**Kick-off: kid-size soccer humanoid robot**

The university's robot soccer team needs new field players for the league's kid-size class. We build four a year. Students run them, carry them and repair them between matches.

The robot stands 680 mm tall and at most 300 mm wide with its arms hanging. It weighs no more than 4.1 kg ready to play, because one student lifts it off the field many times a day.

It plays indoors on artificial grass with 30 mm pile. It walks at 0.2 m/s, turns on the spot, kicks with either foot and gets up unaided after a fall. It handles nothing with its hands. League rules allow cameras but no range finders. It must look at least 80° to each side, and down at a ball at its feet.

Falls are part of every match. A fall on its front or back gives 50 g at the battery, which must stay in place unharmed. A side fall puts 100 N sideways on an elbow.

The supply is 11.1 V, with a mean draw in play of 60 W and 0.35 h of play on one charge. The battery must change by hand, without tools, while the computer keeps running from our 12 V, 8 A bench supplies. A handler coming from behind must be able to stop all motion with one slap, and the computer must stay on.

Our vision software runs on a computer board 102 mm square, with four fixing holes on 95 x 90.4 mm. It takes 19 V and up to 65 W, and has to be carried on board.

The university workshop and its suppliers cover casting, welding, machining, sheet work, moulding, composites, several kinds of 3D printing, springs, rubber, heat treatment, plating, painting and electronics assembly.

## Design

**What a match asks of it**

The robot carries its own computer, battery and drives, so mass comes first. Twelve leg servos of 126 g and six small ones of 72 g weigh 1.94 kg. Computer, pack, converter and camera add 0.6 kg. That leaves 1.55 kg for structure, shells, boards and wiring. My sum by links is head 0.23, trunk 1.70, two arms of 0.19 and two legs of 1.09 kg, or 4.5 kg. I therefore size everything for 44 N, not for the 40 N of the target.

**Eighteen joints**

Turning on the spot needs hip yaw, so each leg has six joints: three at the hip, one at the knee, two at the ankle. Five would force the feet to scrub round in long grass. Each arm has shoulder pitch and elbow, and the neck has pan and tilt. Shoulder roll would add 144 g for hands that hold nothing.

All joints are bought bus servos with angle feedback, bolted straight to the links. At 11.1 V the leg size stalls at 5.5 N m and turns at 348°/s unloaded. The small size gives 2.3 N m and 300°/s. Using the leg size everywhere would add 6 x 54 = 324 g.

**Three axes through one point**

Stacking the hip servos would put at least a case width, 40 mm, between roll and pitch. Doing that at hip and ankle takes 80 mm out of a 240 mm leg. Instead the pitch servo hangs from the crossing of the axes and the roll servo stands behind it. A milled insert joins them, and a second one, in front of the pitch servo, carries the roll idler. The ankle uses the same block upside down. Thigh and shank are each 120 mm, with the ankle 55 mm above the ground.

A yoke spans the hip block. Hung on the yaw servo's horn alone, it would put the one-leg moment into that servo's shaft. So a boss on the yoke bar runs in a 30 x 37 x 4 mm ball bearing in the trunk floor. A single bearing still lets the yoke tilt a little, so the servo keeps a share of the moment. That share has to be worked out, and a second bearing added if it is too much. Two 2.5 mm dowels per cheek carry roll torque into the bar, and the screws only clamp.

A single plate would load each servo shaft sideways, so thigh and shank have two each, 48 mm apart, on horn and idler. They are 2.5 mm 6061, cut as trusses with 7.5 mm rails. If one shank plate takes the full 5.5 N m, its rail carries 5500/25.5 = 216 N, or 16 MPa at a tie hole.

**Torque, joint by joint**

- Hip roll, on one leg: (2.31 x 57.5 + 1.09 x 115) x 9.81/1000 = 2.5 N m. I allow 2.9.
- Hip pitch, holding a straight leg out: 0.71 kg x 9.81 x 0.19 m = 1.3 N m.
- Hip yaw is vertical and carries no weight torque.
- Knee, rising from a 130° squat on two legs: 22 N x 0.109 m = 2.4 N m.
- Ankle pitch, on the toe cleats: 44 x 0.0825 = 3.6 N m. Ankle roll, on the outer cleats: 44 x 0.0465 = 2.0 N m.
- Neck tilt: under 0.23 x 9.81 x 0.087 = 0.2 N m. Pan carries no weight torque.
- Shoulder: 2.3 N m gives 2.3/0.261 = 8.8 N at an outstretched hand. Elbow: 2.3/0.145 = 16 N at the ring centre.

These static leg loads all lie under stall. Heat is the harder limit. I estimate 1.35 to 1.55 N m rms in hip roll and knee while walking, against a lasting 1.1 N m. Walking half the time, and standing straight-legged between, brings 1.55 down to 1.1.

**Feet for long grass**

A flat sole would float on the pile. Four 13 mm cleats with 7 mm tips press with 44/154 = 0.29 MPa, about ninety times the pressure of the flat plate. The sole is 176 x 79 mm and sits 12.5 mm outward of the ankle, which leaves 61 mm between the feet. It is 4 mm 6061, pocketed from below to a 1.2 mm skin.

**Arms that meet the ground**

The upper arm is a milled 6061 channel whose flanges run past all four elbow servo screws. I estimate 50 MPa there under the 100 N side load. The forearm is 3 mm 7075. If the same 100 N lands level with the centre of the hand ring, the slotted section sees 100 x 122.5/25.5 = 480 MPa, against a yield of 503, which leaves nothing for the notch at the slot. 6061 would bend there. At the ring's tip it is 570 MPa, and 7075 bends too, so the forearm must grow thicker before release.

**Head and shells**

A 118 mm disc holds one USB webcam behind a curved slot. Pan is ±90°, tilt 20° up and 70° down.

The shells are sintered PA12, mostly 1.6 mm thick and painted. Moulds would be filled four times a year, and thermoformed skins would need their screw bosses glued in. Battery holder, battery door and camera cradle are printed ABS, shaped to stand on the printer bed.

**A frame round the boxes**

The yaw servos stand between a milled 5 mm floor, with both bearing seats bored in one set-up, and a folded shelf. Two bulkheads, two sides and a top deck close the frame. Folded pieces are 5052, bent to an inside radius of one thickness, and holes near bends are drilled afterwards. The yoke bar and inserts are milled, the hubs, cleats and cross-ties turned. The computer sits on standoffs behind the rear bulkhead, under a vented cover.

The pack lies low between the yaw servos, in a tunnel, with 15 mm standing out to grip. A hood hooks into a loop of the floor and closes with one captive thumb screw. At 50 g the pack pushes with 0.245 x 9.81 x 50 = 120 N: 0.24 MPa on the rear cushion, 0.30 MPa on the front pads.

**Power and leads**

The 3.0 Ah pack holds 33 Wh, and 60 W for 0.35 h takes 21 Wh. Two ideal diodes let pack or bench supply feed the computer's 19 V converter. The stop button stands on an ear at the right rear of the top deck and opens only the servo rail. A transistor then lays 0.22 ohm across the dead rail, which brakes the back-driven motors. A knee under 2.4 N m drives 1.7 A, which asks 4.9 V for its winding, 0.7 V for the resistor that both knees share and 1.4 V for the driver's diodes. That is 7.0 V, or 348 x 7.0/11.1 = 219°/s.

A second ear, at the left rear, holds a carrying strap by two screws, and the strap rises through an opening in the back cover. Under 132 N, three times the weight, the deck bends at its rear screw hole, 13 mm from the strap, with 132 x 13/24.3 = 71 MPa.

Chaining a leg's six servos would pull 6 x 1.1 = 6.6 A through a 3 A plug. Each leg servo therefore has its own lead and 2.6 A resettable fuse. Ten ties per leg hold the leads. Three of the leads run outside the inner plates, and two of these cross knee and ankle over the axes. Grommets line the lead slots in floor, shelf and sides.

**Building and mending**

Holder and sockets go on the floor first, then yaw bearings, yaw servos and yokes. Legs are built aside and hung by the hip cheeks. Shelf, bulkheads and boards follow while the frame is open, then sides, deck and computer, then leg leads and carrying strap, head and arms. The trunk's shells and the battery come last. Taking the hip cheeks off, and unplugging and untying the leads, frees a leg. That is 20 screws, five plugs and nine ties; whether it fits between two matches has to be timed.

**Against the brief**

- Height: met, 680 mm. Width: met, 260 mm over the forearm screw heads.
- Mass: missed, about 4.5 kg against 4.1. Trunk frame, leg plates, soles and shells weigh only about 0.9 kg by their volumes, so all the parts we make, yokes and inserts too, must share in losing 0.4 kg, plus whatever the shoulder bearings, thicker forearms, joint guards and any brakes add, through thinner walls or carbon laminate. Whether that suffices has to be worked out, and their strength in a fall again.
- Walking at 0.2 m/s: to be tested, and for half of playing time at most, with no reserve in heat. Whether half is enough is still to be asked of the team; if not, hip roll and knee need stronger servos. The controller rests a servo at 70 °C.
- Turning and kicking: to be tested.
- Getting up: to be tested. The arms are weak at full stretch, so the hands must push close to the shoulders.
- Grip in 30 mm pile: to be tested.
- Looking sideways: met, 90°. Ball at the feet: 70° of tilt plus the lens angle; the view past the chest is to be tested.
- Camera only: met.
- Battery at 50 g: to be tested, at the pressures above.
- 100 N on an elbow: missed. It puts 9.3 N m on the shoulder servo's own output bearing, which has no outer support. That is over three times the 2.9 N m at the hip, so the shoulder hub must run in two bearings of its own on the trunk side, as a single one would let it tilt and load the servo. Their size and the room for them have to be worked out. The model below has neither these bearings nor the lighter parts, thicker forearms and joint guards, and it can't be released until all are in. The 100 N also pushes along the elbow servo's shaft; whether its bearing takes that, or the forearm needs a stop behind it, must be settled as well.
- 11.1 V supply: met. 60 W mean and 0.35 h: to be tested; the pack has 0.55 h at that draw.
- Battery change without tools, computer running: to be tested live.
- Stop with the computer on: met for driven motion, missed for all motion. There are no holding brakes, so the robot folds when stopped, and can trap a hand at hip or knee. Unbraked, it would drop the 139 mm into a full squat in 0.17 s. With the resistor across the servo rail the knees take about 130/219 = 0.6 s, and the free hand holds the robot up by the carrying strap. How slowly the legs really sink has to be tested. Hip and knee need guards against trapping, and hips, knees and ankles need holding brakes unless the team accepts the sinking, which it is still to be asked.
- Computer: met for its hole pattern, 95 x 90.4 mm. Its supply isn't proven: the 65 W converter has no reserve at full load, so its heat inside the trunk must be worked out, or a larger one fitted.
- Four a year: met, with no moulds or dies.

Some limits stay in software. A thigh raised past 55° spreads less than its full 45°, about 30° at 90°. The controller must also keep the legs apart when they roll inward, and end a squat at 130° of knee, where hip and ankle servos meet.

design.py (build123d, millimetres) builds the pieces and their assembly, and ends with product, the parts list, where each made piece names the folder of its shop programs. Its other words: bodies: what moves as one, the first standing still; joins: how the copies of a body hold; joints: a tree, each at 0 in the pose drawn; cables: drawn only; order: each copy with the way it comes from, and how far; show: about six seconds of the product at work; yearly: how many are made in a year; spec: the ratings, loads, sizes and flows of such a product; drives: what moves each axis; tools: tool points with their payload; balances: it walks, flies, swims or balances. Part 1 of 3:

FILE: design.py
"""Kid-size soccer humanoid robot: 18 bus servos, aluminium truss legs, printed shells. It faces -y; its left side is +x."""

import math
from bisect import bisect
from collections import defaultdict, namedtuple
from functools import cache
from itertools import accumulate

from build123d import *


# Skeleton
HEIGHT = 680
LEG_X, ANKLE_Z, SHANK, THIGH = 57.5, 55, 120, 120
KNEE_Z = ANKLE_Z + SHANK
HIP_Z = KNEE_Z + THIGH
SHOULDER_Y, SHOULDER_Z, UPPER_ARM, FOREARM, FOREARM_X = 3, 472, 93, 145, 125
ARM_BACK, ELBOW_BENT = 23, 47
TILT_Z = 534

# Bus servos; the output is +z, the tail -y. Lug rows and horn circles are those of the Dynamixel MX-64 and MX-28.
Servo = namedtuple("Servo", "width length nose cap lug core row stations tail_row tail_station horn circle screw boss")
MEDIUM = Servo(width=40.2, length=61.1, nose=13, cap=20.5, lug=17, core=14.4, row=17.3, stations=(4, -18, -40), tail_row=11, tail_station=-45.3, horn=28, circle=22, screw=2.5, boss=10)
SMALL = Servo(width=35.6, length=50.6, nose=12, cap=17.75, lug=14.5, core=12.2, row=15, stations=(4, -13, -30), tail_row=8.5, tail_station=-35.8, horn=22, circle=16, screw=2, boss=7)
HORN_T, HORN_GAP, BOSS_H = 3, 0.5, 2
LUG_T, NUT_T, LUG_EDGE = 3, 2, 2.8
FACE_M, FACE_S = MEDIUM.cap + HORN_GAP + HORN_T, SMALL.cap + HORN_GAP + HORN_T
PLUG, SOCKET_DEPTH, PLUG_GRIP = (7.9, 5, 12.5), 4.9, 0.04  # four-pin Molex SPOX plug of 2.5 mm pitch
CASE_SEAMS, SEAM, CASE_SCREW, CASE_SCREW_IN = (-8, 6), 0.4, 4, 3.4
IDLER_BEARING = (6, 10, 3)  # MR106
YAW_BEARING = (30, 37, 4)  # 6706
PRESS = 0.01  # a bearing's outer ring in its seat, N7

# Stock and holes
PLATE, SHEET, BOARD, WALL, THICK_WALL = 2.5, 2, 1.6, 1.6, 2  # all that is tapped M2.5 is plate
M2, M25, M3 = 2, 2.5, 3
CLEAR_2, CLEAR_25, CLEAR_3, SINK_D = 2.2, 2.7, 3.4, 6.72
CBORE_D, BUTTON_CBORE, CBORE_DEPTH, WELL_D, PRINTED_25 = 4.8, 5, 2.7, 5.3, 2.9
PLAY, FORK_PLAY, GAP, LEAD_IN = 0.1, 0.15, 0.3, 0.4  # a side: milled seats, bent forks, printed and laser-cut openings
STANDOFF_L, STANDOFF_STUD, STANDOFF_THREAD = FACE_M - MEDIUM.lug, 6, 5
DOWEL, DOWEL_L, DOWEL_HOLE, DOWEL_TIGHT, DOWEL_SLIDING, DOWEL_SLOT = 2.5, 8, 6, 2.48, 2.52, 3  # ISO 2338 m6, its two reamed holes, and the length of its slot

# Truss plates; x points to the rear, y up
TRUSS_W, TRUSS_END, TRUSS_R, RAIL, STRUT, BAY = 33, 15, 14, 7.5, 2.5, 20
THIGH_TAPER = 9  # degrees; the thigh ends in a round about the hip axis, which passes under the floor when the leg is spread
THIGH_BAYS, SHANK_BAYS = (-61.5, -41.5), (-23.5, -43.5, -63.5, -83.5)
THIGH_WINDOW, SHANK_WINDOW = (0, -23.5, TRUSS_W - 2 * RAIL, 13.5), (0, -99.5, TRUSS_W - 2 * RAIL, 9.5)
TIE_D, TIE_THREAD, TIE_AT, TIE_Y = 4, 5, (-33.5, -53.5), -(TRUSS_W - RAIL) / 2
TIE_FLATS = (3.5, 4)  # across and length, for a spanner
KNEE_FRONT, KNEE_TOP, KNEE_HEEL, KNEE_LOW, KNEE_SKIRT, KNEE_LEG, KNEE_NOTCH = 22, 48, 41.5, 13.5, -11, 9, (24, 6)
KNEE_SLOT, KNEE_SEAMS, KNEE_SEAM = (0, 29, 7, 14), (-13, 13), 0.4

# Hip and ankle blocks: the pitch servo hangs from the crossing of the axes, the roll servo stands behind it
ROLL_Y = 47
INSERT_IN, INSERT_W, INSERT_FRONT = MEDIUM.width / 2 + 0.2, 41, 24
INSERT_TOP, INSERT_CROWN, INSERT_LOW, INSERT_TAIL, EAR = 9, 14, -25, -49, 10
EAR_TIP = MEDIUM.core + GAP
RELIEF_DEPTH, INSERT_WINDOW, INSERT_POCKET, POCKET_DEPTH = 3.8, (0, -18.5, 27, 45), (0, -14.5, 28, 17), 2.4
CHEEK_FRONT, CHEEK_REAR = -(INSERT_FRONT + HORN_GAP + HORN_T), ROLL_Y + FACE_M
CHEEK_R, CHEEK_NECK = 15, 19
YOKE_W, YOKE_T, YOKE_TOP = 24, 7, 28.5
YOKE_WAIST, YOKE_CHANNEL = 4, (CHEEK_FRONT + 10, 15)  # the bar is thinner over the pitch servo
YOKE_SCREW, YOKE_THREAD, YOKE_DOWEL = 3.5, 6.5, 9
SCOOP_R, SCOOP_X, SCOOP_L, SCOOP_TOP = 13, 17, 7, 29.7  # room for the thigh plate at 45 degrees of roll
BOSS_L, BOSS_COLLAR, BOSS_COLLAR_D, BOSS_UNDER_HEADS = 6, 1, 32.5, 3.3  # the yoke's boss in the yaw bearing
BOSS_SEAT, BOSS_BORE = YAW_BEARING[0] - 0.03, MEDIUM.boss + 0.1  # a sliding fit, for retaining compound

# Feet
SOLE_L, SOLE_W, SOLE_T, SOLE_OUT = 176, 79, 4, 12.5  # the sole lies outward of the ankle
CLEAT_D, CLEAT_TIP, CLEAT_L, CLEAT_LAND, CLEAT_THREAD = 11, 7, 13, 1, 7.5
SOLE_TOP = CLEAT_L + SOLE_T
SOLE_SKIN, SOLE_RIM, SOLE_RIB, SOLE_CORNER, POCKET_R = 1.2, 3.5, 3, 12, 3.5  # pockets in the underside
SPOT_D, SPOT_DEPTH = 5.5, 0.5  # under the sole, so that its screws end flush with the ankle cheek
ANKLE_W, ANKLE_FOOT, ANKLE_WINDOW, ANKLE_WINDOW_Z = 28, 23, (14, 10), -22
ANKLE_ROWS = (8, 16)
ANKLE_SCREWS = [(x, y) for x in (-9, 9) for y in ANKLE_ROWS]

# Trunk frame, in the robot's coordinates
FLOOR_Z, FLOOR_T = HIP_Z + YOKE_TOP + BOSS_COLLAR, 5
FLOOR_TOP = FLOOR_Z + FLOOR_T
FLOOR_REAR, CATCH_W, CATCH_Y, CATCH_BAR = 46, 28, 68, 5  # a loop behind the floor catches the battery door's lip
FLOOR_OUTLINE = [(34, -53), (58, -28), (80, -16), (80, FLOOR_REAR), (CATCH_W / 2 + CATCH_BAR, FLOOR_REAR), (CATCH_W / 2 + CATCH_BAR, CATCH_Y + CATCH_BAR)]
CATCH_WINDOW = (0, (FLOOR_REAR + CATCH_Y) / 2, CATCH_W, CATCH_Y - FLOOR_REAR)
FLOOR_WINDOWS = [(0, -23, 30, 46), (0, 23, 30, 34), CATCH_WINDOW] + [(s * x, *rest) for s in (-1, 1) for x, *rest in ((LEG_X, 31.5, 25, 19), (28, 32.5, 14, 15))]
FLOOR_SLOT_X, FLOOR_SLOT = 26, (20, 11)  # passes a leg's leads, clear of the yoke's sweep
THIGH_SLOT = (LEG_X - FACE_M - PLATE / 2, -50, 7, 42)  # takes the inner thigh plate when the leg is raised
SEAT_D, SEAT_LIP_D, SEAT_CHAMFER = YAW_BEARING[1] - PRESS, 35, 0.3
YAW_Z = FLOOR_TOP + FACE_M
SHELF_Z = YAW_Z + MEDIUM.lug
SHELF_TOP = SHELF_Z + PLATE
SHELF_W, SHELF_NOSE, SHELF_WING, SHELF_REAR, SHELF_TAB, SHELF_TONGUE = 158, 51, -18, 49, (36, 28, 11.5), (19, -25)
SHELF_WINDOW, SHELF_SLOT_AT, SHELF_SLOT = (0, 0, 44, 22), (21, 25), (24, 12)  # an XT60 plug passes the slots
FRAME_X, FRAME_FRONT, FRAME_REAR, FRAME_LOW, FLANGE = 62, -26, 44, 374.5, 10.7
FLANGE_HOLE, FOOT_L, FOOT_HOLE, POST_EAR = 7, 12, 8, (44, 6)
PAN_Z = 491  # face of the pan horn
DECK_Z = PAN_Z - FACE_S + SMALL.lug
DECK_TOP = DECK_Z + PLATE
DECK_W, TOP_TAB, FOOT_TAB, FOOT_SCREW = 86, (31.5, 21), 74, (12, 32)
DECK_WINDOWS = [(x, 10, 16, 38) for x in (-29, 29)]
FRONT_SCREWS, REAR_SCREWS = (420, 456), (403, 438, 472)
SIDE_OUTLINE = [(-13, FRAME_LOW), (43, FRAME_LOW), (62, 393), (62, 468), (50, 481), (-17, 481), (-26, 464), (-26, 412), (-13, 396)]
SIDE_WINDOWS = [[(16, 408), (46, 408), (46, 430), (16, 430)], [(9, 379), (29, 379), (29, 398), (9, 398)], [(37, 379), (41, 379), (57, 394.5), (57, 398), (37, 398)],
                [(-8, 382), (3, 382), (3, 428), (-8, 428)]]
LEAD_SLOT_AT, LEAD_SLOT, GROMMET_LIP = (27, 456), (20, 6), 0.8  # passes the elbow's lead
SIDE_VENT_AT, SIDE_VENT = (44, 467), (8, 4)
FRONT_WINDOWS = [(0, 428, 78, 50), (0, 467, 62, 16), (0, 391, 52, 14), (47.5, 426, 9, 34), (-47.5, 426, 9, 34)]
REAR_WINDOWS = [(0, 392, 70, 19), (0, 462, 82, 24), (46, 430, 12, 30), (-46, 430, 12, 30), (0, 425, 54, 38)]

# Electrics
VOLTS, BOARD_R = 11.1, 3
POWER_SIZE, POWER_AT, POWER_HOLES = (112, 42), (0, 1), (64, 24)
RESISTOR, RESISTOR_AT = (22, 10, 9), (2, 13)  # brakes the motors when the servo rail is dead; from the middle of the power board
INTERFACE_SIZE, INTERFACE_Z, INTERFACE_HOLES = (100, 76), 418, (92, 66)
CONTROL_SIZE, CONTROL_Z, CONTROL_HOLES, POST_L, POST_AF = (56, 44), 432, (48, 36), 11, 4.5
COMPUTER_SIZE, COMPUTER_Z, COMPUTER_HOLES = 102, 435.5, (95, 90.4)  # 4 x 4 inch UCFF board
PORT_Y = 4 - COMPUTER_SIZE / 2
CONVERTER_SIZE, CONVERTER_Z, CONVERTER_HOLES = (58, 40, 18), 425, 68
BATTERY, BATTERY_FRONT, BATTERY_Z = (35, 106, 27), -46, FLOOR_TOP + THICK_WALL
BATTERY_REAR, BATTERY_GRIP = BATTERY_FRONT + BATTERY[1], 15  # so much of the pack stands out of its tunnel, for finger and thumb
BATTERY_SIDE, BATTERY_ROOM = 0.4, 1  # beside the pack, and over it, where the pouch swells
HOLDER_REAR, HOLDER_HALF = BATTERY_REAR - BATTERY_GRIP, BATTERY[0] / 2 + BATTERY_SIDE
FOAM, FOAM_FITTED, LINER, LINER_Y = (10, 20, 3), 2, (20, 10, 1.5), 5
HOLDER_SCREWS = [(x, y) for x in (-24.5, 24.5) for y in (-31, 19)]
HOLDER_VENTS, HOLDER_VENT_W = ((-36, -2), (12, 36)), 22
PANEL_Y, PANEL_W, PANEL_H, PANEL_T, PANEL_FOOT, INSERT_D, INSERT_HOLE = 50, 74, 38.5, 3, 12, 3.5, 5.5
DOOR_SCREW, DOOR_Y, DOOR_STEP, DOOR_BOSS = (0, FLOOR_TOP + 34.5), 75, (65, FLOOR_TOP + 27.5), 11  # the thumb screw's knob lies on a step of the door
DOOR_LIP, DOOR_INSERT = (20, 4, 3), 5.7
CUSHION, CUSHION_FITTED, CUSHION_X = (20, 25, 4), 3, 7
KNOB, KNOB_COLLAR, THUMB_L, THUMB_THREAD, THUMB_WAIST = (12, 2.5), (6, 5), 20, 6, 2.3  # DIN 464 head on a waisted shank, M3
CLIP_D, CLIP_T, CLIP_MOUTH, CLIP_Y = 6, 0.6, 1.94, DOOR_STEP[0] - 4  # DIN 6799 2.3; it sits on the waist, in a slit of the door, and keeps the undone screw there
BUTTON_X, BUTTON_Y, BUTTON_Z = -33, FRAME_REAR + 2 * PLATE, DECK_TOP + 16  # the stop button looks to the rear, over the computer
BUTTON_D, BUTTON_L, BUTTON_HEAD, NUT_L = 16, 24, (24, 16), 3
BUTTON_EAR, EAR_ROOT, COWL_R = 11.5, 34, 13.5  # radius and root width of the deck's ear that carries it, and the cowl over its body
STRAP_EAR, EAR_SCREW, EAR_SCREW_Z = (30, 26, 11), 4, DECK_TOP + 6  # middle, width and height of the ear for the carrying strap, and its two screws
SLING = (15, 115, 1)  # width, reach and thickness of the strap
SWITCH_AT, SWITCH, SWITCH_FLANGE, SWITCH_DEPTH = (28.5, FLOOR_TOP + 12.5), (12.7, 19), (15, 21), (11, 17.1)  # main switch, a snap-in rocker
JACK_AT, JACK_D, JACK_BODY, BARREL_D = (28.5, FLOOR_TOP + 30.5), 8, (11, 12), 5.5  # DC socket 5.5 x 2.5 for the bench supply
PORTS, PORT_DEPTH, PORT_Z, ANGLE_PLUG, USB = {"supply": -33, "controller": 4, "camera": 24}, 9, BOARD + 5, (15, 10, 8), (12, 4.5)  # USB type A
INLET_AT, INLET, INLET_PITCH = (-29, FLOOR_TOP + 19.2), (8.2, 15.7), 25  # XT60 panel socket
INLET_SCREWS = [(INLET_AT[0], INLET_AT[1] + s * INLET_PITCH / 2) for s in (-1, 1)]
POWER_PLUGS = {"battery": (-41, 0), "servo rail": (41, 3), "bench": (50.5, -6), "converter": (2, -6), "logic": (-15.5, -5), "button": (-23.5, 17), "switch": (22, 17)}
INTERFACE_PLUGS = {"servo rail": (33, 3), "left arm": (15, 22), "right arm": (-15, 22), "neck": (0, 22), "logic": (-25, 10), "usb": (22, 10)}
LEG_PLUGS = {"hip yaw": (34.6, -21), "hip roll": (34.6, -34), "hip pitch": (20.8, -21), "knee": (20.8, -34), "ankle pitch": (7, -21), "ankle roll": (7, -34)}  # of the left leg; the right is its mirror
STACK_Y, PIN_PITCH, PIN_W, PIN_L, SOCKET_H = 17.5, 2.54, 0.64, 6, 8.5  # 2 x 8 stacking header, from the middle of the controller

# Leads and their ties
BUS_LEAD, BUS_W = 1.5, 6  # four loose AWG 21 wires, which lie side by side under the ties
TWIN_LEAD, HEAVY_WIRE, THIN_WIRE, USB_LEAD = 2.6, 3.5, 1.5, 3  # flat 2 x AWG 16, 5.2 wide; the others are round
LEAD_PITCH, XT60_POLE, XT60_H, XT60_PLUG, PLUG_H = 1.6, 3.6, 11, 9, 7
STRAP_W, STRAP_T, STRAP_HEAD = 1.8, 0.8, 3
THIGH_TIES, SHANK_TIES = (HIP_Z - 36, HIP_Z - 62), (KNEE_Z - 26, ANKLE_Z + 36)  # round the inner plates' rear rails, between the tracks of the blocks' screw heads
EYE_Z, EYE_H, EYE_BAR, EYE_SLOT = FLOOR_TOP + 5, 7, 2, 3  # an eye on each wall of the battery holder
LUG_LOOP = 2  # from a lug's edge to the strap in its hole
TIE_LOOPS = {"Trunk tie": (5 * LEAD_PITCH, EYE_BAR + BUS_W), "Thigh tie": (RAIL, PLATE + 3 * LEAD_PITCH), "Shank tie": (RAIL, PLATE + 2 * LEAD_PITCH),
             "Hip tie": (LUG_T + NUT_T + BUS_W, 2 * LEAD_PITCH), "Lug tie": (LUG_T + NUT_T + BUS_W, LUG_LOOP)}

# Shells. Rows: height, half width, reach from the seam, fullness across and along, dip of the collar
CHEST_ROWS = [(332, 63.2, 54.3, 2.6, 3.1, 0), (346, 64.5, 56.5, 2.6, 3.2, 0), (362, 66, 58.5, 2.6, 3.3, 0), (378, 67.2, 60.5, 2.7, 3.4, 0), (394, 68.5, 62.5, 2.8, 3.5, 0), (410, 70, 64, 3, 3.6, 0),
              (426, 71.5, 65.5, 3.2, 3.7, 0), (442, 72.5, 65.5, 3.4, 3.8, 0), (457, 72.5, 64, 3.6, 3.8, 0.5), (472, 71, 60, 3.8, 3.8, 3), (485, 68.5, 53, 4, 3.8, 6), (495, 64, 43.5, 4, 3.8, 7),
              (502, 57, 32, 4, 3.8, 6), (505.6, 48, 19, 4, 3.8, 3.5)]
COLLAR, CHEST_SIDE, SKIN_SPANS = (32, 43), 68, 36
CHEST_CUT = [(-23, 320), (-23, FRAME_LOW), (-7, FRAME_LOW), (1, 460), (9, 460), (9, 320)]
CHEST_SCREWS = [(s * x, z) for s in (-1, 1) for x, z in ((27, 363.5), (45, 363.5), (47, 461.5))]
BACK_ROWS = [(379, 58, 66, 7, 14, 0), (393, 60.5, 72, 7, 14, 0), (408, 61.7, 75, 7, 14, 0), (423, 61.7, 75, 7, 14, 0), (438, 61.7, 75, 7, 14, 0), (453, 61.7, 75, 7, 14, 0), (468, 61.7, 75, 7, 14, 0),
             (483, 61.7, 72, 7, 13, 0), (495, 61.2, 65, 6, 11, 0), (502, 57, 55, 5, 9, 0), (505.6, 48, 42, 4, 7, 0)]
BACK_ROOM_ROWS = [(379, 57.7, 65.5, 7, 14, 0), (393, 60.3, 71, 7, 14, 0), *BACK_ROWS[2:]]  # the skirt slopes, so its room lies further in, for a full wall
BACK_SCREWS = [(x, z) for x in (-55, 55) for z in (400, 466)]
VENTS, VENT_SIZE = range(404, 468, 7), (64, 3)
NECK_HOLE, NECK_NOTCH, ARM_HOLE, BOSS_D, BOSS_FLOOR = 54, (28, 22), 38, 8, 2.5
SHOULDER_ROWS = [(-47, 22.5, 40, 2.6, 8, 0), (-38, 22.5, 40, 2.6, 8, 0), (-29, 22.5, 40, 2.6, 8, 0), (-20, 22.5, 40, 2.6, 8, 0), (-11, 22.5, 40, 2.6, 8, 0), (-1, 22.5, 39.8, 2.6, 8, 0),
                 (8, 22.5, 38.8, 2.6, 7, 0), (16, 22.3, 36.5, 2.6, 6, 0)]
DOME_ROWS = [SHOULDER_ROWS[-1], (21, 19.3, 32, 2.6, 5, 0), (25, 15, 26.5, 2.6, 4, 0), (28, 8.5, 19, 2.6, 3, 0)]  # the dome begins at a crease
SHOULDER_X, SHOULDER_CUT, SHOULDER_SCREWS = 81, [(0, 2), (9, -12), (9, -50), (-2, -50), (-2, 2)], (-15, -40)

# Arms
ELBOW_X = FOREARM_X - FACE_S
ARM_X, ARM_WEB = ELBOW_X - SMALL.lug, 3.5  # outer face and thickness of the upper arm's web
SHOULDER_SCREW_X = ELBOW_X - 1
SHOULDER_FACE = FRAME_X - SMALL.lug + FACE_S
SHOULDER_HUB_D, SHOULDER_HUB_L, SHOULDER_HUB_FLOOR = 24, ARM_X - ARM_WEB - SHOULDER_FACE, 3
SHOULDER_BORE, SHOULDER_SPIGOT, SHOULDER_SPIGOT_L, SHOULDER_WELL, SHOULDER_THREAD = SMALL.boss + 0.1, 9.9, 1.8, 4.2, 7.5
ARM_FRONT, ARM_FORK, ARM_TOP, ARM_WINDOW = 20, 37, 12, (0, -32, 24, 28)
ELBOW_SEAT, SEAT_R, ARM_MOUTH = (0, -70, SMALL.width + 4 * PLAY, 44), 6, (0, -74.7, 2 * (SMALL.core + GAP), 30)  # room for the servo's lug frame, and for its cap
ARM_FLANGE, ARM_STEPS, ARM_ROOT = 17, ((-47, 11), (-65, 3.5)), 3  # the flanges' height, where they step down and to what, and the steps' radius
ELBOW_PLATE_TOP = -48
FOREARM_W, FOREARM_T, RING_D, RING_BORE = 24, 3, 46, 31
FOREARM_SLOTS, SLOT_W = [(-25, 12), (-56, 28), (-96, 28)], 7

# Neck and head
TILT_WEB, TILT_W = 24, 24
PAN_W, PAN_TOP = 37, TILT_Z + SMALL.stations[2] + 4
HEAD_D, HEAD_FRONT, HEAD_REAR, HEAD_SEAM, HEAD_R_FRONT, HEAD_R_REAR = 118, -33.5, 13.5, 8, 17, 19
HEAD_Z = HEIGHT - HEAD_D / 2
SMILE_R, SMILE_W, SMILE_ANGLE = 19, 19.5, 39
HEAD_POSTS, POST_D, PILOT_D = [(0, 36), (-35, 8), (35, 8)], 7, 2.3
HEAD_MOUTH, HEAD_LIP, LID_D, LID_SLOT_Z, LID_SLOT = 103.4, 2, 105.6, -33, (18, 10)
HEAD_PAD, PAD_Y = (32, 22), -4
PAD_SCREWS = [(-9, PAD_Y), (9, PAD_Y)]
CAMERA, CAMERA_Y, LENS, CRADLE_SCREW = (62, 18, 24), HEAD_FRONT + 6.4, (15, 5), 38
CRADLE_WINDOW, CRADLE_PAD_X, HEAD_RIB_X = (36, 14), 24, 13.5

X, Y, Z = Vector(1, 0, 0), Vector(0, 1, 0), Vector(0, 0, 1)
CUT = Mode.SUBTRACT
UP = (Align.CENTER, Align.CENTER, Align.MIN)
DOWN = (Align.CENTER, Align.CENTER, Align.MAX)


# ---------------------------------------------------------------- features that many pieces share

def ring(s, picks=range(8)):
    """The screws of a horn."""
    return [(s.circle / 2 * math.cos(k * math.pi / 4), s.circle / 2 * math.sin(k * math.pi / 4)) for k in picks]


def lugs(s, *stations, tail=False):
    """The screws of a servo case, at the stations named."""
    return [(k * s.row, s.stations[i]) for i in stations for k in (-1, 1)] + [(k * s.tail_row, s.tail_station) for k in (-1, 1) if tail]


def corners(size, at=(0, 0)):
    return [(at[0] + i * size[0] / 2, at[1] + j * size[1] / 2) for i in (-1, 1) for j in (-1, 1)]


def mirrored(half):
    return half + [(-x, y) for x, y in reversed(half)]


def front(y):
    """A plane that shows x and z, at y; it faces forward."""
    return Plane.XZ.offset(-y)


def frame(at, z, y=None):
    """A place whose z and y point as given."""
    y = y or (Z if abs(z.Z) < 0.5 else Y)
    return Plane(at, x_dir=y.cross(z), z_dir=z).location


def holes(points, d):
    with Locations(*points):
        Circle(d / 2, mode=CUT)


def windows(spots, r=3.5):
    for x, y, w, h in spots:
        with Locations((x, y)):
            RectangleRounded(w, h, r, mode=CUT)


def rounded(points, r):
    with BuildSketch() as shape:
        area = sum(a[0] * b[1] - a[1] * b[0] for a, b in zip(points, points[1:] + points[:1]))
        Polygon(*(points if area > 0 else points[::-1]), align=None)
        if r:
            fillet(shape.vertices(), r)
    return shape.sketch


def horn_holes(s, at=(0, 0), picks=range(8)):
    holes([at], s.boss + 0.2)
    holes([(at[0] + x, at[1] + y) for x, y in ring(s, picks)], s.screw + 0.2)


def drill(plane, points, d, depth, mode=CUT):
    """Round holes (or bosses) that go from the plane into what lies behind it."""
    with Locations(*[plane.location * Pos(x, y) for x, y in points]):
        Cylinder(d / 2, depth, align=DOWN, mode=mode)


def block(xs, ys, zs, mode=Mode.ADD):
    with Locations((min(xs), min(ys), min(zs))):
        Box(abs(xs[1] - xs[0]), abs(ys[1] - ys[0]), abs(zs[1] - zs[0]), align=Align.MIN, mode=mode)


def fold(root, out, up, width, height=0, t=SHEET):
    """A square bend of inside radius t. It leaves the sheet's inner face at root along out, and turns toward up; with height, its flange too."""
    with BuildSketch(Plane(root, x_dir=out, z_dir=out.cross(up))) as section:
        with Locations((0, t)):
            Circle(2 * t)
            Circle(t, mode=CUT)
            Rectangle(2 * t, 2 * t, align=(Align.MIN, Align.MAX), mode=Mode.INTERSECT)
        if height:
            with Locations((t, t)):
                Rectangle(t, height - t, align=Align.MIN)
    extrude(section.sketch, width / 2, both=True)


def turned(profile):
    """A solid of revolution about z, from (radius, z) corners."""
    with BuildPart() as part:
        with BuildSketch(Plane.XZ):
            add(rounded(profile, 0))
        revolve(axis=Axis.Z)
    return part.part


def skin(rows, plane, wall=0.0):
    """A smooth body through D-shaped sections that stand on the seam (the plane's x axis) and bulge along its y. With wall, the room inside, open below and at the seam."""
    sections, past = [], bool(wall)
    for z, half, reach, across, along, dip in rows:
        fine = []
        for k in range(401):
            c, s = math.cos(k * math.pi / 400), math.sin(k * math.pi / 400) * (0 < k < 400)
            x = (half - wall) * math.copysign(abs(c) ** (2 / across), c)
            f = min(max((COLLAR[1] - abs(x)) / (COLLAR[1] - COLLAR[0]), 0), 1)
            fine.append(Vector(x, (reach - wall + past) * s ** (2 / along) - past - dip * f * f * (3 - 2 * f), z - wall))
        run = [0, *accumulate((b - a).length for a, b in zip(fine, fine[1:]))]
        spots = [(bisect(run, s := run[-1] * k / SKIN_SPANS) - 1, s) for k in range(1, SKIN_SPANS)]
        points = [fine[0], *(fine[i] + (fine[i + 1] - fine[i]) * ((s - run[i]) / (run[i + 1] - run[i])) for i, s in spots), fine[-1]]
        curve = Edge.make_spline(points, [Y * (k * run[-1] / SKIN_SPANS) for k in (1, -1)], parameters=list(range(SKIN_SPANS + 1)), scale=False)
        sections.append(plane * Wire([curve, Edge.make_line(fine[-1], fine[0])]))
    return Solid.make_loft(sections)


# ---------------------------------------------------------------- legs

def servo_seat(side):
    """The upright fork, in front of a leg servo (-1) or behind it (1), that takes its two lug frames; it has a lead-in."""
    half = MEDIUM.lug + PLAY
    with BuildSketch() as seat:
        add(rounded(mirrored([(half + LEAD_IN, side * EAR_TIP), (half, side * (EAR_TIP + LEAD_IN)), (half, side * INSERT_IN)]), 0))
    extrude(seat.sketch, MEDIUM.length, both=True, mode=CUT)


def truss_bay(middle, rise):
    """Two three-cornered windows, with a diagonal between them."""
    w, h = TRUSS_W - 2 * RAIL, BAY - STRUT
    with BuildSketch() as bay:
        with Locations((0, middle)):
            Rectangle(w, h)
            Rectangle(2 * w, STRUT, rotation=rise * math.degrees(math.atan2(h - STRUT, w)), mode=CUT)
        fillet(bay.vertices(), 1.25)
    return bay.sketch


@cache
def make_thigh_plate():
    half, knee, taper = TRUSS_W / 2, -THIGH, math.radians(THIGH_TAPER)
    u, v = TRUSS_R * math.cos(taper), TRUSS_R * math.sin(taper)
    full = v - (half - u) / math.tan(taper)
    with BuildPart() as part:
        with BuildSketch() as face:
            Polygon((half, full), (u, v), (-u, v), (-half, full), (-half, knee + KNEE_TOP), (-KNEE_FRONT, knee + KNEE_TOP), (-KNEE_FRONT, knee + KNEE_LOW), (KNEE_LEG - KNEE_FRONT, knee + KNEE_LOW),
                    (KNEE_LEG - KNEE_FRONT, knee + KNEE_HEEL), (half, knee + KNEE_HEEL), align=None)
            fillet([corner for corner in face.vertices() if corner.Y < full - 1], 2)
            Circle(TRUSS_R)
            for k, middle in enumerate(THIGH_BAYS):
                add(truss_bay(middle, (-1) ** k), mode=CUT)
            windows([THIGH_WINDOW], 2)
            horn_holes(MEDIUM)
            holes([(x, knee - y) for x, y in lugs(MEDIUM, 1, 2, tail=True) if x < MEDIUM.core], CLEAR_25)
        extrude(amount=PLATE)
    return part.part


@cache
def make_shank_plate():
    with BuildPart() as part:
        with BuildSketch():
            with Locations((0, -SHANK / 2)):
                RectangleRounded(TRUSS_W, SHANK + 2 * TRUSS_END, TRUSS_R)
            for k, middle in enumerate(SHANK_BAYS):
                add(truss_bay(middle, (-1) ** k), mode=CUT)
            windows([SHANK_WINDOW], 2)
            horn_holes(MEDIUM)
            horn_holes(MEDIUM, (0, -SHANK))
            holes([(TIE_Y, z) for z in TIE_AT], CLEAR_2)
        extrude(amount=PLATE)
    return part.part


@cache
def make_cross_tie():
    with BuildPart() as part:
        Cylinder(TIE_D / 2, 2 * FACE_M, align=UP)
        drill(Plane.XY.offset(2 * FACE_M), [(0, 0)], M2, TIE_THREAD)
        drill(Plane.YX, [(0, 0)], M2, TIE_THREAD)
        for s in (-1, 1):
            block((s * TIE_FLATS[0] / 2, s * TIE_D), (-TIE_D, TIE_D), (2 * FACE_M - TIE_FLATS[1], 2 * FACE_M), CUT)
    return part.part


@cache
def make_knee_cover():
    """Shields the knee servo, and fills the room between its front lugs and the thigh plates. The origin is on the knee axis."""
    with BuildPart() as part:
        with BuildSketch(front(-EAR_TIP)) as face:
            Polygon(*mirrored([(MEDIUM.lug, KNEE_SKIRT), (MEDIUM.lug, KNEE_LOW), (FACE_M, KNEE_LOW), (FACE_M, KNEE_TOP)]), align=None)
            fillet([v for v in face.vertices() if abs(v.X) < FACE_M - 1], 3.5)
            windows([(0, KNEE_TOP, KNEE_NOTCH[0], 2 * KNEE_NOTCH[1])])
            windows([KNEE_SLOT], 2.5)
        extrude(amount=KNEE_FRONT - EAR_TIP)
        with BuildSketch(Plane.XY.offset(KNEE_SKIRT)):
            with Locations(*[(x, -KNEE_FRONT) for x in KNEE_SEAMS]):
                RegularPolygon(KNEE_SEAM, 4)
        extrude(amount=KNEE_TOP - KNEE_SKIRT, mode=CUT)
        servo_seat(-1)
        block((-FACE_M, FACE_M), (-INSERT_IN, 0), (KNEE_SKIRT, KNEE_LOW), CUT)
        drill(Plane.YZ.offset(FACE_M), [(-MEDIUM.row, -z) for z in MEDIUM.stations[1:]], CLEAR_25, 2 * FACE_M)
    return part.part


def insert_pocket():
    with BuildSketch(front(-INSERT_IN)) as face:
        with Locations(INSERT_POCKET[:2]):
            RectangleRounded(*INSERT_POCKET[2:], 3.5)
    return face.sketch


@cache
def make_front_insert():
    """Clasps the front lugs of the pitch servo and carries the roll idler."""
    half = INSERT_W / 2
    with BuildPart() as part:
        with BuildSketch(front(-EAR_TIP)):
            add(rounded(mirrored([(half, INSERT_LOW), (half, INSERT_TOP), (half - 8, INSERT_CROWN)]), 1.5))
        extrude(amount=INSERT_FRONT - EAR_TIP)
        servo_seat(-1)
        extrude(insert_pocket(), POCKET_DEPTH, mode=CUT)
        drill(front(-INSERT_FRONT), [(0, 0)], M3, INSERT_FRONT)
        drill(Plane.YZ.offset(half), [(-MEDIUM.row, z) for z in MEDIUM.stations[:2]], CLEAR_25, INSERT_W)
    return part.part


ROLL_LUGS = lugs(MEDIUM, 1, tail=True)
EARS = (MEDIUM.stations[0], MEDIUM.stations[2])


def relief():
    """Clears the raised cap of the roll servo."""
    with BuildSketch(front(ROLL_Y - MEDIUM.lug)) as face:
        with Locations((0, MEDIUM.tail_station + LUG_EDGE - GAP)):
            RectangleRounded(2 * EAR_TIP, 60, 3.5, align=(Align.CENTER, Align.MIN))
    return face.sketch


@cache
def make_rear_insert():
    """Joins the roll servo's back to the rear lugs of the pitch servo, at right angles."""
    half, back = INSERT_W / 2, ROLL_Y - MEDIUM.lug
    with BuildPart() as part:
        with BuildSketch(front(back)):
            with Locations((0, (INSERT_TOP + INSERT_TAIL) / 2)):
                RectangleRounded(INSERT_W, INSERT_TOP - INSERT_TAIL, 1)
            windows([INSERT_WINDOW])
        extrude(amount=back - EAR_TIP)
        servo_seat(1)
        block((-half, half), (0, INSERT_IN), (EARS[1] + EAR / 2, EARS[0] - EAR / 2), CUT)
        block((-half, half), (0, INSERT_IN), (INSERT_TAIL, EARS[1] - EAR / 2), CUT)
        extrude(relief(), RELIEF_DEPTH, mode=CUT)
        drill(front(INSERT_IN), ROLL_LUGS, CLEAR_25, back - INSERT_IN)
        drill(front(INSERT_IN), ROLL_LUGS, CBORE_D, CBORE_DEPTH)
        drill(Plane.YZ.offset(half), [(MEDIUM.row, z) for z in EARS], CLEAR_25, INSERT_W)
    return part.part


YOKE_SCREWS, YOKE_DOWELS = ([(s * x, YOKE_TOP - YOKE_T / 2) for s in (-1, 1)] for x in (YOKE_SCREW, YOKE_DOWEL))
BOSS_TOP = YOKE_TOP + BOSS_L


def scoop(side):
    with BuildSketch() as face:
        with Locations((side * SCOOP_X, -SCOOP_L / 2)):
            SlotCenterToCenter(SCOOP_L, 2 * SCOOP_R, rotation=90)
    return face.sketch


@cache
def make_yoke_bar():
    """Top of the hip yoke, in one piece with the boss that runs in the yaw bearing. The origin is the crossing of the hip axes."""
    seat, bore, collar = BOSS_SEAT / 2, BOSS_BORE / 2, YOKE_TOP + BOSS_COLLAR
    with BuildPart() as part:
        block((-YOKE_W / 2, YOKE_W / 2), (CHEEK_FRONT, CHEEK_REAR), (YOKE_TOP - YOKE_T, YOKE_TOP))
        block((-YOKE_W, YOKE_W), YOKE_CHANNEL, (0, YOKE_TOP - YOKE_WAIST), CUT)
        add(turned([(0, YOKE_TOP), (BOSS_COLLAR_D / 2, YOKE_TOP), (BOSS_COLLAR_D / 2, collar), (seat, collar), (seat, BOSS_TOP - LEAD_IN), (seat - LEAD_IN, BOSS_TOP), (0, BOSS_TOP)]))
        add(turned([(0, 0), (bore, 0), (bore, BOSS_TOP - LEAD_IN), (bore + LEAD_IN, BOSS_TOP), (0, BOSS_TOP)]), mode=CUT)
        for side in (-1, 1):
            extrude(scoop(side), SCOOP_TOP, mode=CUT)
        drill(Plane.XY.offset(BOSS_TOP), ring(MEDIUM), CLEAR_25, BOSS_L)
        drill(Plane.XY.offset(BOSS_TOP - BOSS_UNDER_HEADS), ring(MEDIUM), BUTTON_CBORE, YOKE_T + BOSS_L)
        for end in (front(CHEEK_FRONT), Plane(frame(Y * CHEEK_REAR, Y))):
            drill(end, YOKE_SCREWS, M25, YOKE_THREAD)
            drill(end, YOKE_DOWELS, DOWEL_TIGHT, DOWEL_HOLE)
    return part.part


def dowel_slot():
    with BuildSketch() as face:
        with Locations(YOKE_DOWELS[1]):
            SlotOverall(DOWEL_SLOT, DOWEL_SLIDING)
    return face.sketch


@cache
def make_hip_cheek():
    """Two dowels, one in a hole and one in a slot that points at it, take the roll torque into the yoke bar; the screws only hold the cheek on them."""
    with BuildPart() as part:
        with BuildSketch() as face:
            Polygon(*mirrored([(CHEEK_R, 0), (CHEEK_R, 10), (CHEEK_NECK / 2, YOKE_TOP - 10), (YOKE_W / 2, YOKE_TOP - YOKE_T), (YOKE_W / 2, YOKE_TOP)]), align=None)
            fillet([v for v in face.vertices() if v.Y > 1], 1.5)
            Circle(CHEEK_R)
            horn_holes(MEDIUM)
            holes(YOKE_SCREWS, CLEAR_25)
            holes(YOKE_DOWELS[:1], DOWEL_SLIDING)
            add(dowel_slot(), mode=CUT)
        extrude(amount=PLATE)
    return part.part


@cache
def make_ankle_cheek():
    """The origin is on the roll axis, in the face that bears on horn or idler; the foot points along +y."""
    sole = SOLE_TOP - ANKLE_Z
    with BuildPart() as part:
        with BuildSketch(front(0)) as face:
            with Locations((0, sole + 2 * PLATE)):
                Rectangle(ANKLE_W, CHEEK_R - sole - 2 * PLATE, align=(Align.CENTER, Align.MIN))
            fillet([v for v in face.vertices() if v.Y > 0], 12)
            horn_holes(MEDIUM)
            windows([(0, ANKLE_WINDOW_Z, *ANKLE_WINDOW)], 1.5)
        extrude(amount=PLATE)
        fold((0, 0, sole + 2 * PLATE), -Z, Y, ANKLE_W, ANKLE_FOOT - PLATE, PLATE)
        drill(Plane.XY.offset(sole + PLATE), ANKLE_SCREWS, M25, PLATE)
    return part.part


CLEATS = corners((SOLE_W - CLEAT_D, SOLE_L - CLEAT_D), (SOLE_OUT, 0))
SOLE_SCREWS = [(x, CHEEK_FRONT + y) for x, y in ANKLE_SCREWS] + [(x, CHEEK_REAR - y) for x, y in ANKLE_SCREWS]


def sole_pockets():
    """Two rows of pockets, which leave a rim, a spine, and pads for the ankle cheeks and the cleats."""
    end, side, cut = SOLE_L / 2 - SOLE_RIM, SOLE_W / 2 - SOLE_RIM, SOLE_CORNER
    pads, pockets = (CHEEK_FRONT + sum(ANKLE_ROWS) / 2, CHEEK_REAR - sum(ANKLE_ROWS) / 2), []
    for s, bar in ((-1, 2 * ANKLE_ROWS[0]), (1, SOLE_RIB + 2)):
        spine, rim = SOLE_OUT + s * SOLE_RIB / 2, SOLE_OUT + s * side
        for k, y in ((-1, pads[0] - bar / 2), (1, pads[1] + bar / 2)):
            pockets.append([(spine, y), (rim, y), (rim, k * (end - cut)), (rim - s * cut, k * end), (spine, k * end)])
        pockets.append([(spine, pads[0] + bar / 2), (rim, pads[0] + bar / 2), (rim, pads[1] - bar / 2), (spine, pads[1] - bar / 2)])
    return [rounded(pocket, POCKET_R) for pocket in pockets]


@cache
def make_left_sole():
    with BuildPart() as part:
        with BuildSketch():
            with Locations((SOLE_OUT, 0)):
                RectangleRounded(SOLE_W, SOLE_L, CLEAT_D / 2)
            holes(SOLE_SCREWS, CLEAR_25)
        extrude(amount=SOLE_T)
        for pocket in sole_pockets():
            extrude(pocket, SOLE_T - SOLE_SKIN, mode=CUT)
        drill(Plane.XY.offset(SPOT_DEPTH), SOLE_SCREWS, SPOT_D, SPOT_DEPTH)
        with Locations(*[(x, y, SOLE_T) for x, y in CLEATS]):
            CounterSinkHole(CLEAR_3 / 2, SINK_D / 2, counter_sink_angle=90)  # ISO 10642 M3
    return part.part


def other_side(piece):
    with BuildPart() as part:
        add(piece)
        mirror(about=Plane.YZ, mode=Mode.REPLACE)
    return part.part


@cache
def make_right_sole():
    return other_side(make_left_sole())


@cache
def make_cleat():
    with BuildPart() as part:
        add(turned([(0, 0), (CLEAT_TIP / 2, 0), (CLEAT_D / 2, CLEAT_L - CLEAT_LAND), (CLEAT_D / 2, CLEAT_L), (0, CLEAT_L)]))
        drill(Plane.XY.offset(CLEAT_L), [(0, 0)], M3, CLEAT_THREAD)
    return part.part


# ---------------------------------------------------------------- trunk frame

def on_yaw_servos(*stations):
    return [(s * LEG_X + x, -y) for s in (-1, 1) for x, y in lugs(MEDIUM, *stations)]


def cap_opening(s, at, turn=0):
    """The opening in a plate that lies on a servo's lugs."""
    length = s.nose - s.tail_station - LUG_EDGE + 2 * GAP
    with Locations(Pos(*at) * Rot(0, 0, turn) * Pos(0, s.nose + GAP - length / 2)):
        RectangleRounded(2 * (s.core + GAP), length, 3, mode=CUT)


YAW_AXES = [(-LEG_X, 0), (LEG_X, 0)]
FOOT_SCREWS = [(s * x, y) for s in (-1, 1) for x in FOOT_SCREW for y in (FRAME_FRONT + FOOT_HOLE, FRAME_REAR - FOOT_HOLE)]
FLOOR_SLOTS, SHELF_SLOTS = [(s * FLOOR_SLOT_X, 0) for s in (-1, 1)], [(s * SHELF_SLOT_AT[0], SHELF_SLOT_AT[1]) for s in (-1, 1)]
DECK_SCREWS = [(x, y) for x in (-TOP_TAB[0], TOP_TAB[0]) for y in (FRAME_FRONT + FLANGE_HOLE, FRAME_REAR - FLANGE_HOLE)]
SIDE_SCREWS = [(FRAME_FRONT + FLANGE_HOLE, z) for z in FRONT_SCREWS] + [(FRAME_REAR - FLANGE_HOLE, z) for z in REAR_SCREWS]
CONVERTER_SCREWS = [(s * CONVERTER_HOLES / 2, CONVERTER_Z) for s in (-1, 1)]


@cache
def make_trunk_floor():
    under = Plane((0, 0, 0), x_dir=X, z_dir=-Z)
    with BuildPart() as part:
        with BuildSketch() as face:
            add(rounded(mirrored(FLOOR_OUTLINE), 5))
            windows(FLOOR_WINDOWS)
            with Locations(*FLOOR_SLOTS):
                SlotOverall(*FLOOR_SLOT, rotation=90, mode=CUT)
            with Locations(*[(s * THIGH_SLOT[0], THIGH_SLOT[1]) for s in (-1, 1)]):
                SlotOverall(THIGH_SLOT[3], THIGH_SLOT[2], rotation=90, mode=CUT)
            fillet([v for v in face.vertices() if v.Y < THIGH_SLOT[1] and abs(abs(abs(v.X) - THIGH_SLOT[0]) - THIGH_SLOT[2] / 2) < 0.01], 1.5)
            holes(YAW_AXES, SEAT_LIP_D)
            holes(on_yaw_servos(1, 2), CLEAR_25)
            holes(HOLDER_SCREWS, M25)
        extrude(amount=FLOOR_T)
        drill(under, YAW_AXES, SEAT_D, YAW_BEARING[2])
        chamfer([e for e in part.edges().filter_by(GeomType.CIRCLE).group_by(Axis.Z)[0] if abs(2 * e.radius - SEAT_D) < 0.01], SEAT_CHAMFER)
        drill(under, [(x, -y) for x, y in on_yaw_servos(1, 2)], BUTTON_CBORE, CBORE_DEPTH)
    return part.part


@cache
def make_shelf():
    """Lies on the yaw servos and carries the frame; its two tabs take the lower chest screws."""
    root, (tab_x, tab_w, tab_h) = FRAME_FRONT + 2 * PLATE, SHELF_TAB
    with BuildPart() as part:
        with BuildSketch(Plane.XY.offset(SHELF_Z)) as face:
            Polygon(*mirrored([SHELF_TONGUE, (SHELF_TONGUE[0], root), (SHELF_NOSE, root), (SHELF_NOSE + 4, SHELF_WING), (SHELF_W / 2, SHELF_WING), (SHELF_W / 2, SHELF_REAR)]), align=None)
            fillet([v for v in face.vertices() if abs(v.X) > LEG_X], 5)
            for at in YAW_AXES:
                cap_opening(MEDIUM, at, 180)
            windows([SHELF_WINDOW])
            with Locations(*SHELF_SLOTS):
                SlotOverall(*SHELF_SLOT, mode=CUT)
            holes(on_yaw_servos(0, 1, 2), CLEAR_25)
            holes(FOOT_SCREWS + corners(POWER_HOLES, POWER_AT), M25)
        extrude(amount=PLATE)
        for s in (-1, 1):
            fold((s * tab_x, root, SHELF_Z), -Y, -Z, tab_w, tab_h, PLATE)
        drill(front(FRAME_FRONT), [p for p in CHEST_SCREWS if p[1] < SHELF_Z], M25, PLATE)
    return part.part


def bulkhead(y, inward, side_screws, openings, tapped, ears=False):
    """A web across the trunk, outer face at y, with a foot, two top tabs and a flange for each side plate; ears take the computer's upper screws."""
    inner, half, low, high = y + inward.Y * PLATE, FRAME_X - 2 * PLATE, SHELF_TOP + 2 * PLATE, DECK_Z - 2 * PLATE
    hole_y, start, end = y + inward.Y * FLANGE_HOLE, side_screws[0] - 6, side_screws[-1] + 6
    top = [(half - 5, high + POST_EAR[1]), (POST_EAR[0], high + POST_EAR[1]), (POST_EAR[0], high)] if ears else [(half - 6, high)]
    with BuildPart() as part:
        with BuildSketch(front(max(y, inner))):
            Polygon(*mirrored([(half - 7, low), (half, start - 2), (half, end + 1), *top]), align=None)
            windows(openings)
            holes(tapped, M25)
        extrude(amount=PLATE)
        fold((0, inner, low), -Z, inward, FOOT_TAB, FOOT_L - PLATE, PLATE)
        for s in (-1, 1):
            fold((s * TOP_TAB[0], inner, high), Z, inward, TOP_TAB[1], FLANGE - PLATE, PLATE)
            fold((s * half, inner, (start + end) / 2), s * X, inward, end - start, FLANGE - PLATE, PLATE)
        drill(Plane.XY.offset(SHELF_TOP + PLATE), [p for p in FOOT_SCREWS if p[1] == y + inward.Y * FOOT_HOLE], CLEAR_25, PLATE)
        drill(Plane.XY.offset(DECK_Z), [p for p in DECK_SCREWS if p[1] == hole_y], M25, PLATE)
        drill(Plane.YZ.offset(FRAME_X), [(hole_y, z) for z in side_screws], M25, 2 * FRAME_X)
    return part.part


@cache
def make_front_bulkhead():
    return bulkhead(FRAME_FRONT, Y, FRONT_SCREWS, FRONT_WINDOWS, corners(INTERFACE_HOLES, (0, INTERFACE_Z)) + [p for p in CHEST_SCREWS if p[1] > SHELF_Z])


@cache
def make_rear_bulkhead():
    return bulkhead(FRAME_REAR, -Y, REAR_SCREWS, REAR_WINDOWS, corners(COMPUTER_HOLES, (0, COMPUTER_Z)) + BACK_SCREWS + CONVERTER_SCREWS, ears=True)


@cache
def make_trunk_side():
    with BuildPart() as part:
        with BuildSketch():
            add(rounded(SIDE_OUTLINE, 3))
            for window in SIDE_WINDOWS:
                add(rounded(window, 1.5), mode=CUT)
            for at, size in ((LEAD_SLOT_AT, LEAD_SLOT), (SIDE_VENT_AT, SIDE_VENT)):
                with Locations(at):
                    SlotOverall(*size, rotation=90, mode=CUT)
            cap_opening(SMALL, (SHOULDER_Y, SHOULDER_Z + 3))
            cap_opening(SMALL, (SHOULDER_Y, SHOULDER_Z))
            holes([(SHOULDER_Y + x, SHOULDER_Z + y) for x, y in lugs(SMALL, 0, 2)] + SIDE_SCREWS, CLEAR_25)
        extrude(amount=SHEET)
    return part.part


@cache
def make_top_deck():
    """Carries the pan servo; of two ears, folded up from its rear edge, one carries the stop button and one the carrying strap."""
    left, axis, root = -DECK_W / 2, BUTTON_Z - DECK_Z, 2 * PLATE
    with BuildPart() as part:
        with BuildSketch() as face:
            with Locations((0, (FRAME_FRONT + FRAME_REAR) / 2)):
                Rectangle(DECK_W, FRAME_REAR - FRAME_FRONT)
            fillet([v for v in face.vertices() if v.Y < 0], 8)
            cap_opening(SMALL, (0, 0), 180)
            windows(DECK_WINDOWS)
            holes([(x, -y) for x, y in lugs(SMALL, 0, 2)] + DECK_SCREWS, CLEAR_25)
        extrude(amount=PLATE)
        fold((STRAP_EAR[0], FRAME_REAR, PLATE), Y, Z, *STRAP_EAR[1:], PLATE)
        drill(front(BUTTON_Y - PLATE), [(STRAP_EAR[0] + s * EAR_SCREW, EAR_SCREW_Z - DECK_Z) for s in (-1, 1)], M25, PLATE)
        fold((left + EAR_ROOT / 2, FRAME_REAR, PLATE), Y, Z, EAR_ROOT, t=PLATE)
        with BuildSketch(front(BUTTON_Y)):
            Polygon((left, root), (left + EAR_ROOT, root), (left + EAR_ROOT, axis - BUTTON_D / 2), (BUTTON_X + BUTTON_EAR, axis - BUTTON_D / 4), (BUTTON_X + BUTTON_EAR, axis),
                    (BUTTON_X - BUTTON_EAR, axis), align=None)
            with Locations((BUTTON_X, axis)):
                Circle(BUTTON_EAR)
            holes([(BUTTON_X, axis)], BUTTON_D + 0.2)
        extrude(amount=PLATE)
    return part.part

@cache
def make_battery_holder():
    """A tunnel on the trunk floor, open at the back; its two wings carry the battery socket, the main switch and the bench socket, and two eyes the legs' leads."""
    half, top, high = HOLDER_HALF, BATTERY_Z + BATTERY[2] + BATTERY_ROOM, FLOOR_TOP + PANEL_H
    eye, bundle = FLOOR_SLOT_X - BUS_W / 2, TIE_LOOPS["Trunk tie"][0] / 2
    with BuildPart() as part:
        block((-half - WALL, half + WALL), (BATTERY_FRONT - FOAM_FITTED - WALL, HOLDER_REAR), (FLOOR_TOP, top + WALL))
        block((-half, half), (PANEL_Y - PANEL_FOOT, HOLDER_REAR), (top, high))
        for x, y in HOLDER_SCREWS:
            block((math.copysign(half, x), x + math.copysign(4, x)), (y - 5, y + 5), (FLOOR_TOP, FLOOR_TOP + THICK_WALL))
        for s in (-1, 1):
            block((s * half, s * PANEL_W / 2), (PANEL_Y - PANEL_T, PANEL_Y), (FLOOR_TOP, high))
            block((s * half, s * PANEL_W / 2), (PANEL_Y - PANEL_FOOT, PANEL_Y), (FLOOR_TOP, FLOOR_TOP + THICK_WALL))
            block((s * half, s * (half + PANEL_T)), (PANEL_Y - PANEL_FOOT, PANEL_Y), (FLOOR_TOP, high))
            block((s * half, s * eye), (-bundle, bundle), (EYE_Z - EYE_H / 2, EYE_Z + EYE_H / 2))
            block((s * (half + WALL), s * (eye - EYE_BAR)), (-bundle, bundle), (EYE_Z - EYE_SLOT / 2, EYE_Z + EYE_SLOT / 2), CUT)
        block((-DOOR_BOSS / 2, DOOR_BOSS / 2), (PANEL_Y - PANEL_FOOT, PANEL_Y), (top, high))
        drill(front(PANEL_Y - 7), INLET_SCREWS, BOSS_D, 7, Mode.ADD)
        block((-half, half), (BATTERY_FRONT - FOAM_FITTED, HOLDER_REAR), (BATTERY_Z, top), CUT)
        for ys in HOLDER_VENTS:
            block((-HOLDER_VENT_W / 2, HOLDER_VENT_W / 2), ys, (top, top + WALL), CUT)
        drill(Plane.XY.offset(FLOOR_TOP + THICK_WALL), HOLDER_SCREWS, PRINTED_25, THICK_WALL)
        drill(front(PANEL_Y - PANEL_T), [JACK_AT], JACK_D + GAP, PANEL_T)
        for (x, z), (w, h) in ((INLET_AT, INLET), (SWITCH_AT, SWITCH)):
            with Locations((x, PANEL_Y, z)):
                Box(w + GAP, 2 * PANEL_FOOT, h + GAP, mode=CUT)
        drill(front(PANEL_Y - DOOR_INSERT - 1.5), [DOOR_SCREW], M3 + 1, DOOR_INSERT + 1.5)
        drill(front(PANEL_Y - INSERT_HOLE), INLET_SCREWS, INSERT_D, INSERT_HOLE)
    return part.part


@cache
def make_battery_door():
    """A hood over the pack's end, its lead and its plug. A cushioned block holds the pack in, midway between the lip in the floor's loop and the thumb screw."""
    left, right, low, high = -PANEL_W / 2, HOLDER_HALF + WALL, FLOOR_TOP, FLOOR_TOP + PANEL_H
    (step_y, step_z), (lip_w, lip_t, lip_h), seat = DOOR_STEP, DOOR_LIP, BATTERY_REAR + CUSHION_FITTED
    with BuildPart() as part:
        block((left, right), (PANEL_Y, DOOR_Y), (low, high))
        fillet(part.edges().filter_by(Axis.Y).group_by(Axis.Z)[-1], THICK_WALL)
        block((left, right), (step_y, DOOR_Y), (step_z, high), CUT)
        block((left + WALL, right - WALL), (PANEL_Y, step_y - THICK_WALL), (low + WALL, high - WALL), CUT)
        block((left + WALL, CUSHION_X - CUSHION[0] / 2), (PANEL_Y, DOOR_Y - THICK_WALL), (low + WALL, step_z - WALL), CUT)
        block((left + WALL, right - WALL), (PANEL_Y, BATTERY_REAR + 1), (low, low + WALL), CUT)  # open under the pack, so that the lip can be lifted out
        block((CUSHION_X - CUSHION[0] / 2, right), (seat, DOOR_Y), (low, step_z))
        block((-DOOR_BOSS / 2, DOOR_BOSS / 2), (PANEL_Y, step_y), (BATTERY_Z + BATTERY[2] + BATTERY_ROOM, high))
        block((-lip_w / 2, lip_w / 2), (CATCH_Y - lip_t, CATCH_Y), (low - lip_h, low))
        chamfer(part.edges().group_by(Axis.Z)[0].sort_by(Axis.Y)[-1], 2 * LEAD_IN)
        drill(front(PANEL_Y), [DOOR_SCREW], CLEAR_3, step_y - PANEL_Y)
        block((-CLIP_D / 2 - GAP, CLIP_D / 2 + GAP), (CLIP_Y - GAP, CLIP_Y + CLIP_T + GAP), (DOOR_SCREW[1] - CLIP_D / 2 - GAP, high), CUT)
    return part.part


def circuit_board(size, pattern, more=()):
    with BuildPart() as part:
        with BuildSketch():
            RectangleRounded(*size, BOARD_R)
            holes(corners(pattern) + list(more), CLEAR_25)
        extrude(amount=BOARD)
    return part.part


POSTS = corners(CONTROL_HOLES, (0, CONTROL_Z - INTERFACE_Z))


@cache
def make_power_board():
    return circuit_board(POWER_SIZE, POWER_HOLES)


@cache
def make_interface_board():
    return circuit_board(INTERFACE_SIZE, INTERFACE_HOLES, POSTS)


@cache
def make_controller_board():
    return circuit_board(CONTROL_SIZE, CONTROL_HOLES)


# ---------------------------------------------------------------- shells

def trunk_openings():
    drill(Plane.XY.offset(CHEST_ROWS[-1][0] + 1), [(0, 0)], NECK_HOLE, 20)
    for x in (CHEST_SIDE + 1, 16 - CHEST_SIDE):
        drill(Plane.YZ.offset(x), [(SHOULDER_Y, SHOULDER_Z)], ARM_HOLE, 17)


def cowl():
    """A tongue from the chest shell's top that rises to a round hood over the stop button's body and wires; it is open to the rear."""
    top, tail = CHEST_ROWS[-1][0], BUTTON_Y - BUTTON_L
    with BuildPart() as part:
        block((BUTTON_X - COWL_R, BUTTON_X + COWL_R), (-1, tail + COWL_R / 2), (top - WALL, top))
        for r, mode in ((COWL_R, Mode.ADD), (COWL_R - WALL, CUT)):
            with BuildSketch(Plane((BUTTON_X, tail, BUTTON_Z))):
                SlotCenterPoint((0, BUTTON_L), (0, 0), 2 * r)
                with Locations((0, BUTTON_L)):
                    Rectangle(r, BUTTON_L + r, align=(Align.MAX, Align.MAX), mode=Mode.INTERSECT)
            revolve(axis=Axis((BUTTON_X, 0, BUTTON_Z), Y), revolution_arc=180, mode=mode)
    return part.part


@cache
def make_chest_shell():
    seam = Plane((0, 0, 0), x_dir=-X, z_dir=Z)
    with BuildPart() as room:
        add(skin(CHEST_ROWS, seam, WALL))
        block((WALL - CHEST_SIDE, CHEST_SIDE - WALL), (-80, 10), (300, 520), Mode.INTERSECT)
        drill(front(-80), CHEST_SCREWS, BOSS_D, 80 + FRAME_FRONT)
    with BuildPart() as part:
        add(skin(CHEST_ROWS, seam))
        block((-CHEST_SIDE, CHEST_SIDE), (-80, 10), (300, 520), Mode.INTERSECT)
        add(room.part, mode=CUT)
        with BuildSketch(Plane.YZ):
            add(rounded(CHEST_CUT, 0))
        extrude(amount=80, both=True, mode=CUT)
        add(cowl())
        trunk_openings()
        drill(front(-80), CHEST_SCREWS, WELL_D, 80 + FRAME_FRONT - BOSS_FLOOR)
        drill(front(-80), CHEST_SCREWS, PRINTED_25, 80 + FRAME_FRONT)
    return part.part


@cache
def make_back_cover():
    """Hood over the top deck and the computer, open below for the cooling air; a slot lets it slide off past the stop button."""
    seam, slot = Plane((0, GAP, 0), x_dir=X, z_dir=Z), COWL_R + GAP
    with BuildPart() as room:
        add(skin(BACK_ROOM_ROWS, seam, WALL))
        drill(front(FRAME_REAR), BACK_SCREWS, BOSS_D - 0.6, 40)
    with BuildPart() as part:
        add(skin(BACK_ROWS, seam))
        add(room.part, mode=CUT)
        with BuildSketch(front(80)):
            SlotCenterPoint((BUTTON_X, BUTTON_Z + slot), (BUTTON_X, BUTTON_Z), 2 * slot)
        extrude(amount=85, mode=CUT)
        block((-80, 80), (-5, FRAME_REAR), (300, DECK_Z + 3), CUT)
        block((STRAP_EAR[0] - SLING[0] / 2 - 1, STRAP_EAR[0] + SLING[0] / 2 + 1), (FRAME_REAR - 2, 80), (EAR_SCREW_Z - 1, 520), CUT)  # the carrying strap rises here, and doesn't pull on the cover
        trunk_openings()
        drill(Plane.XY.offset(BACK_ROWS[-1][0] + 1), [(0, NECK_NOTCH[0])], NECK_NOTCH[1], 10)
        drill(front(FRAME_REAR + BOSS_FLOOR), BACK_SCREWS, WELL_D - 0.2, 40)
        drill(front(FRAME_REAR), BACK_SCREWS, PRINTED_25, BOSS_FLOOR)
        with BuildSketch(front(80)):
            with Locations(*[(0, z) for z in VENTS]):
                SlotOverall(*VENT_SIZE)
        extrude(amount=15, mode=CUT)
    return part.part
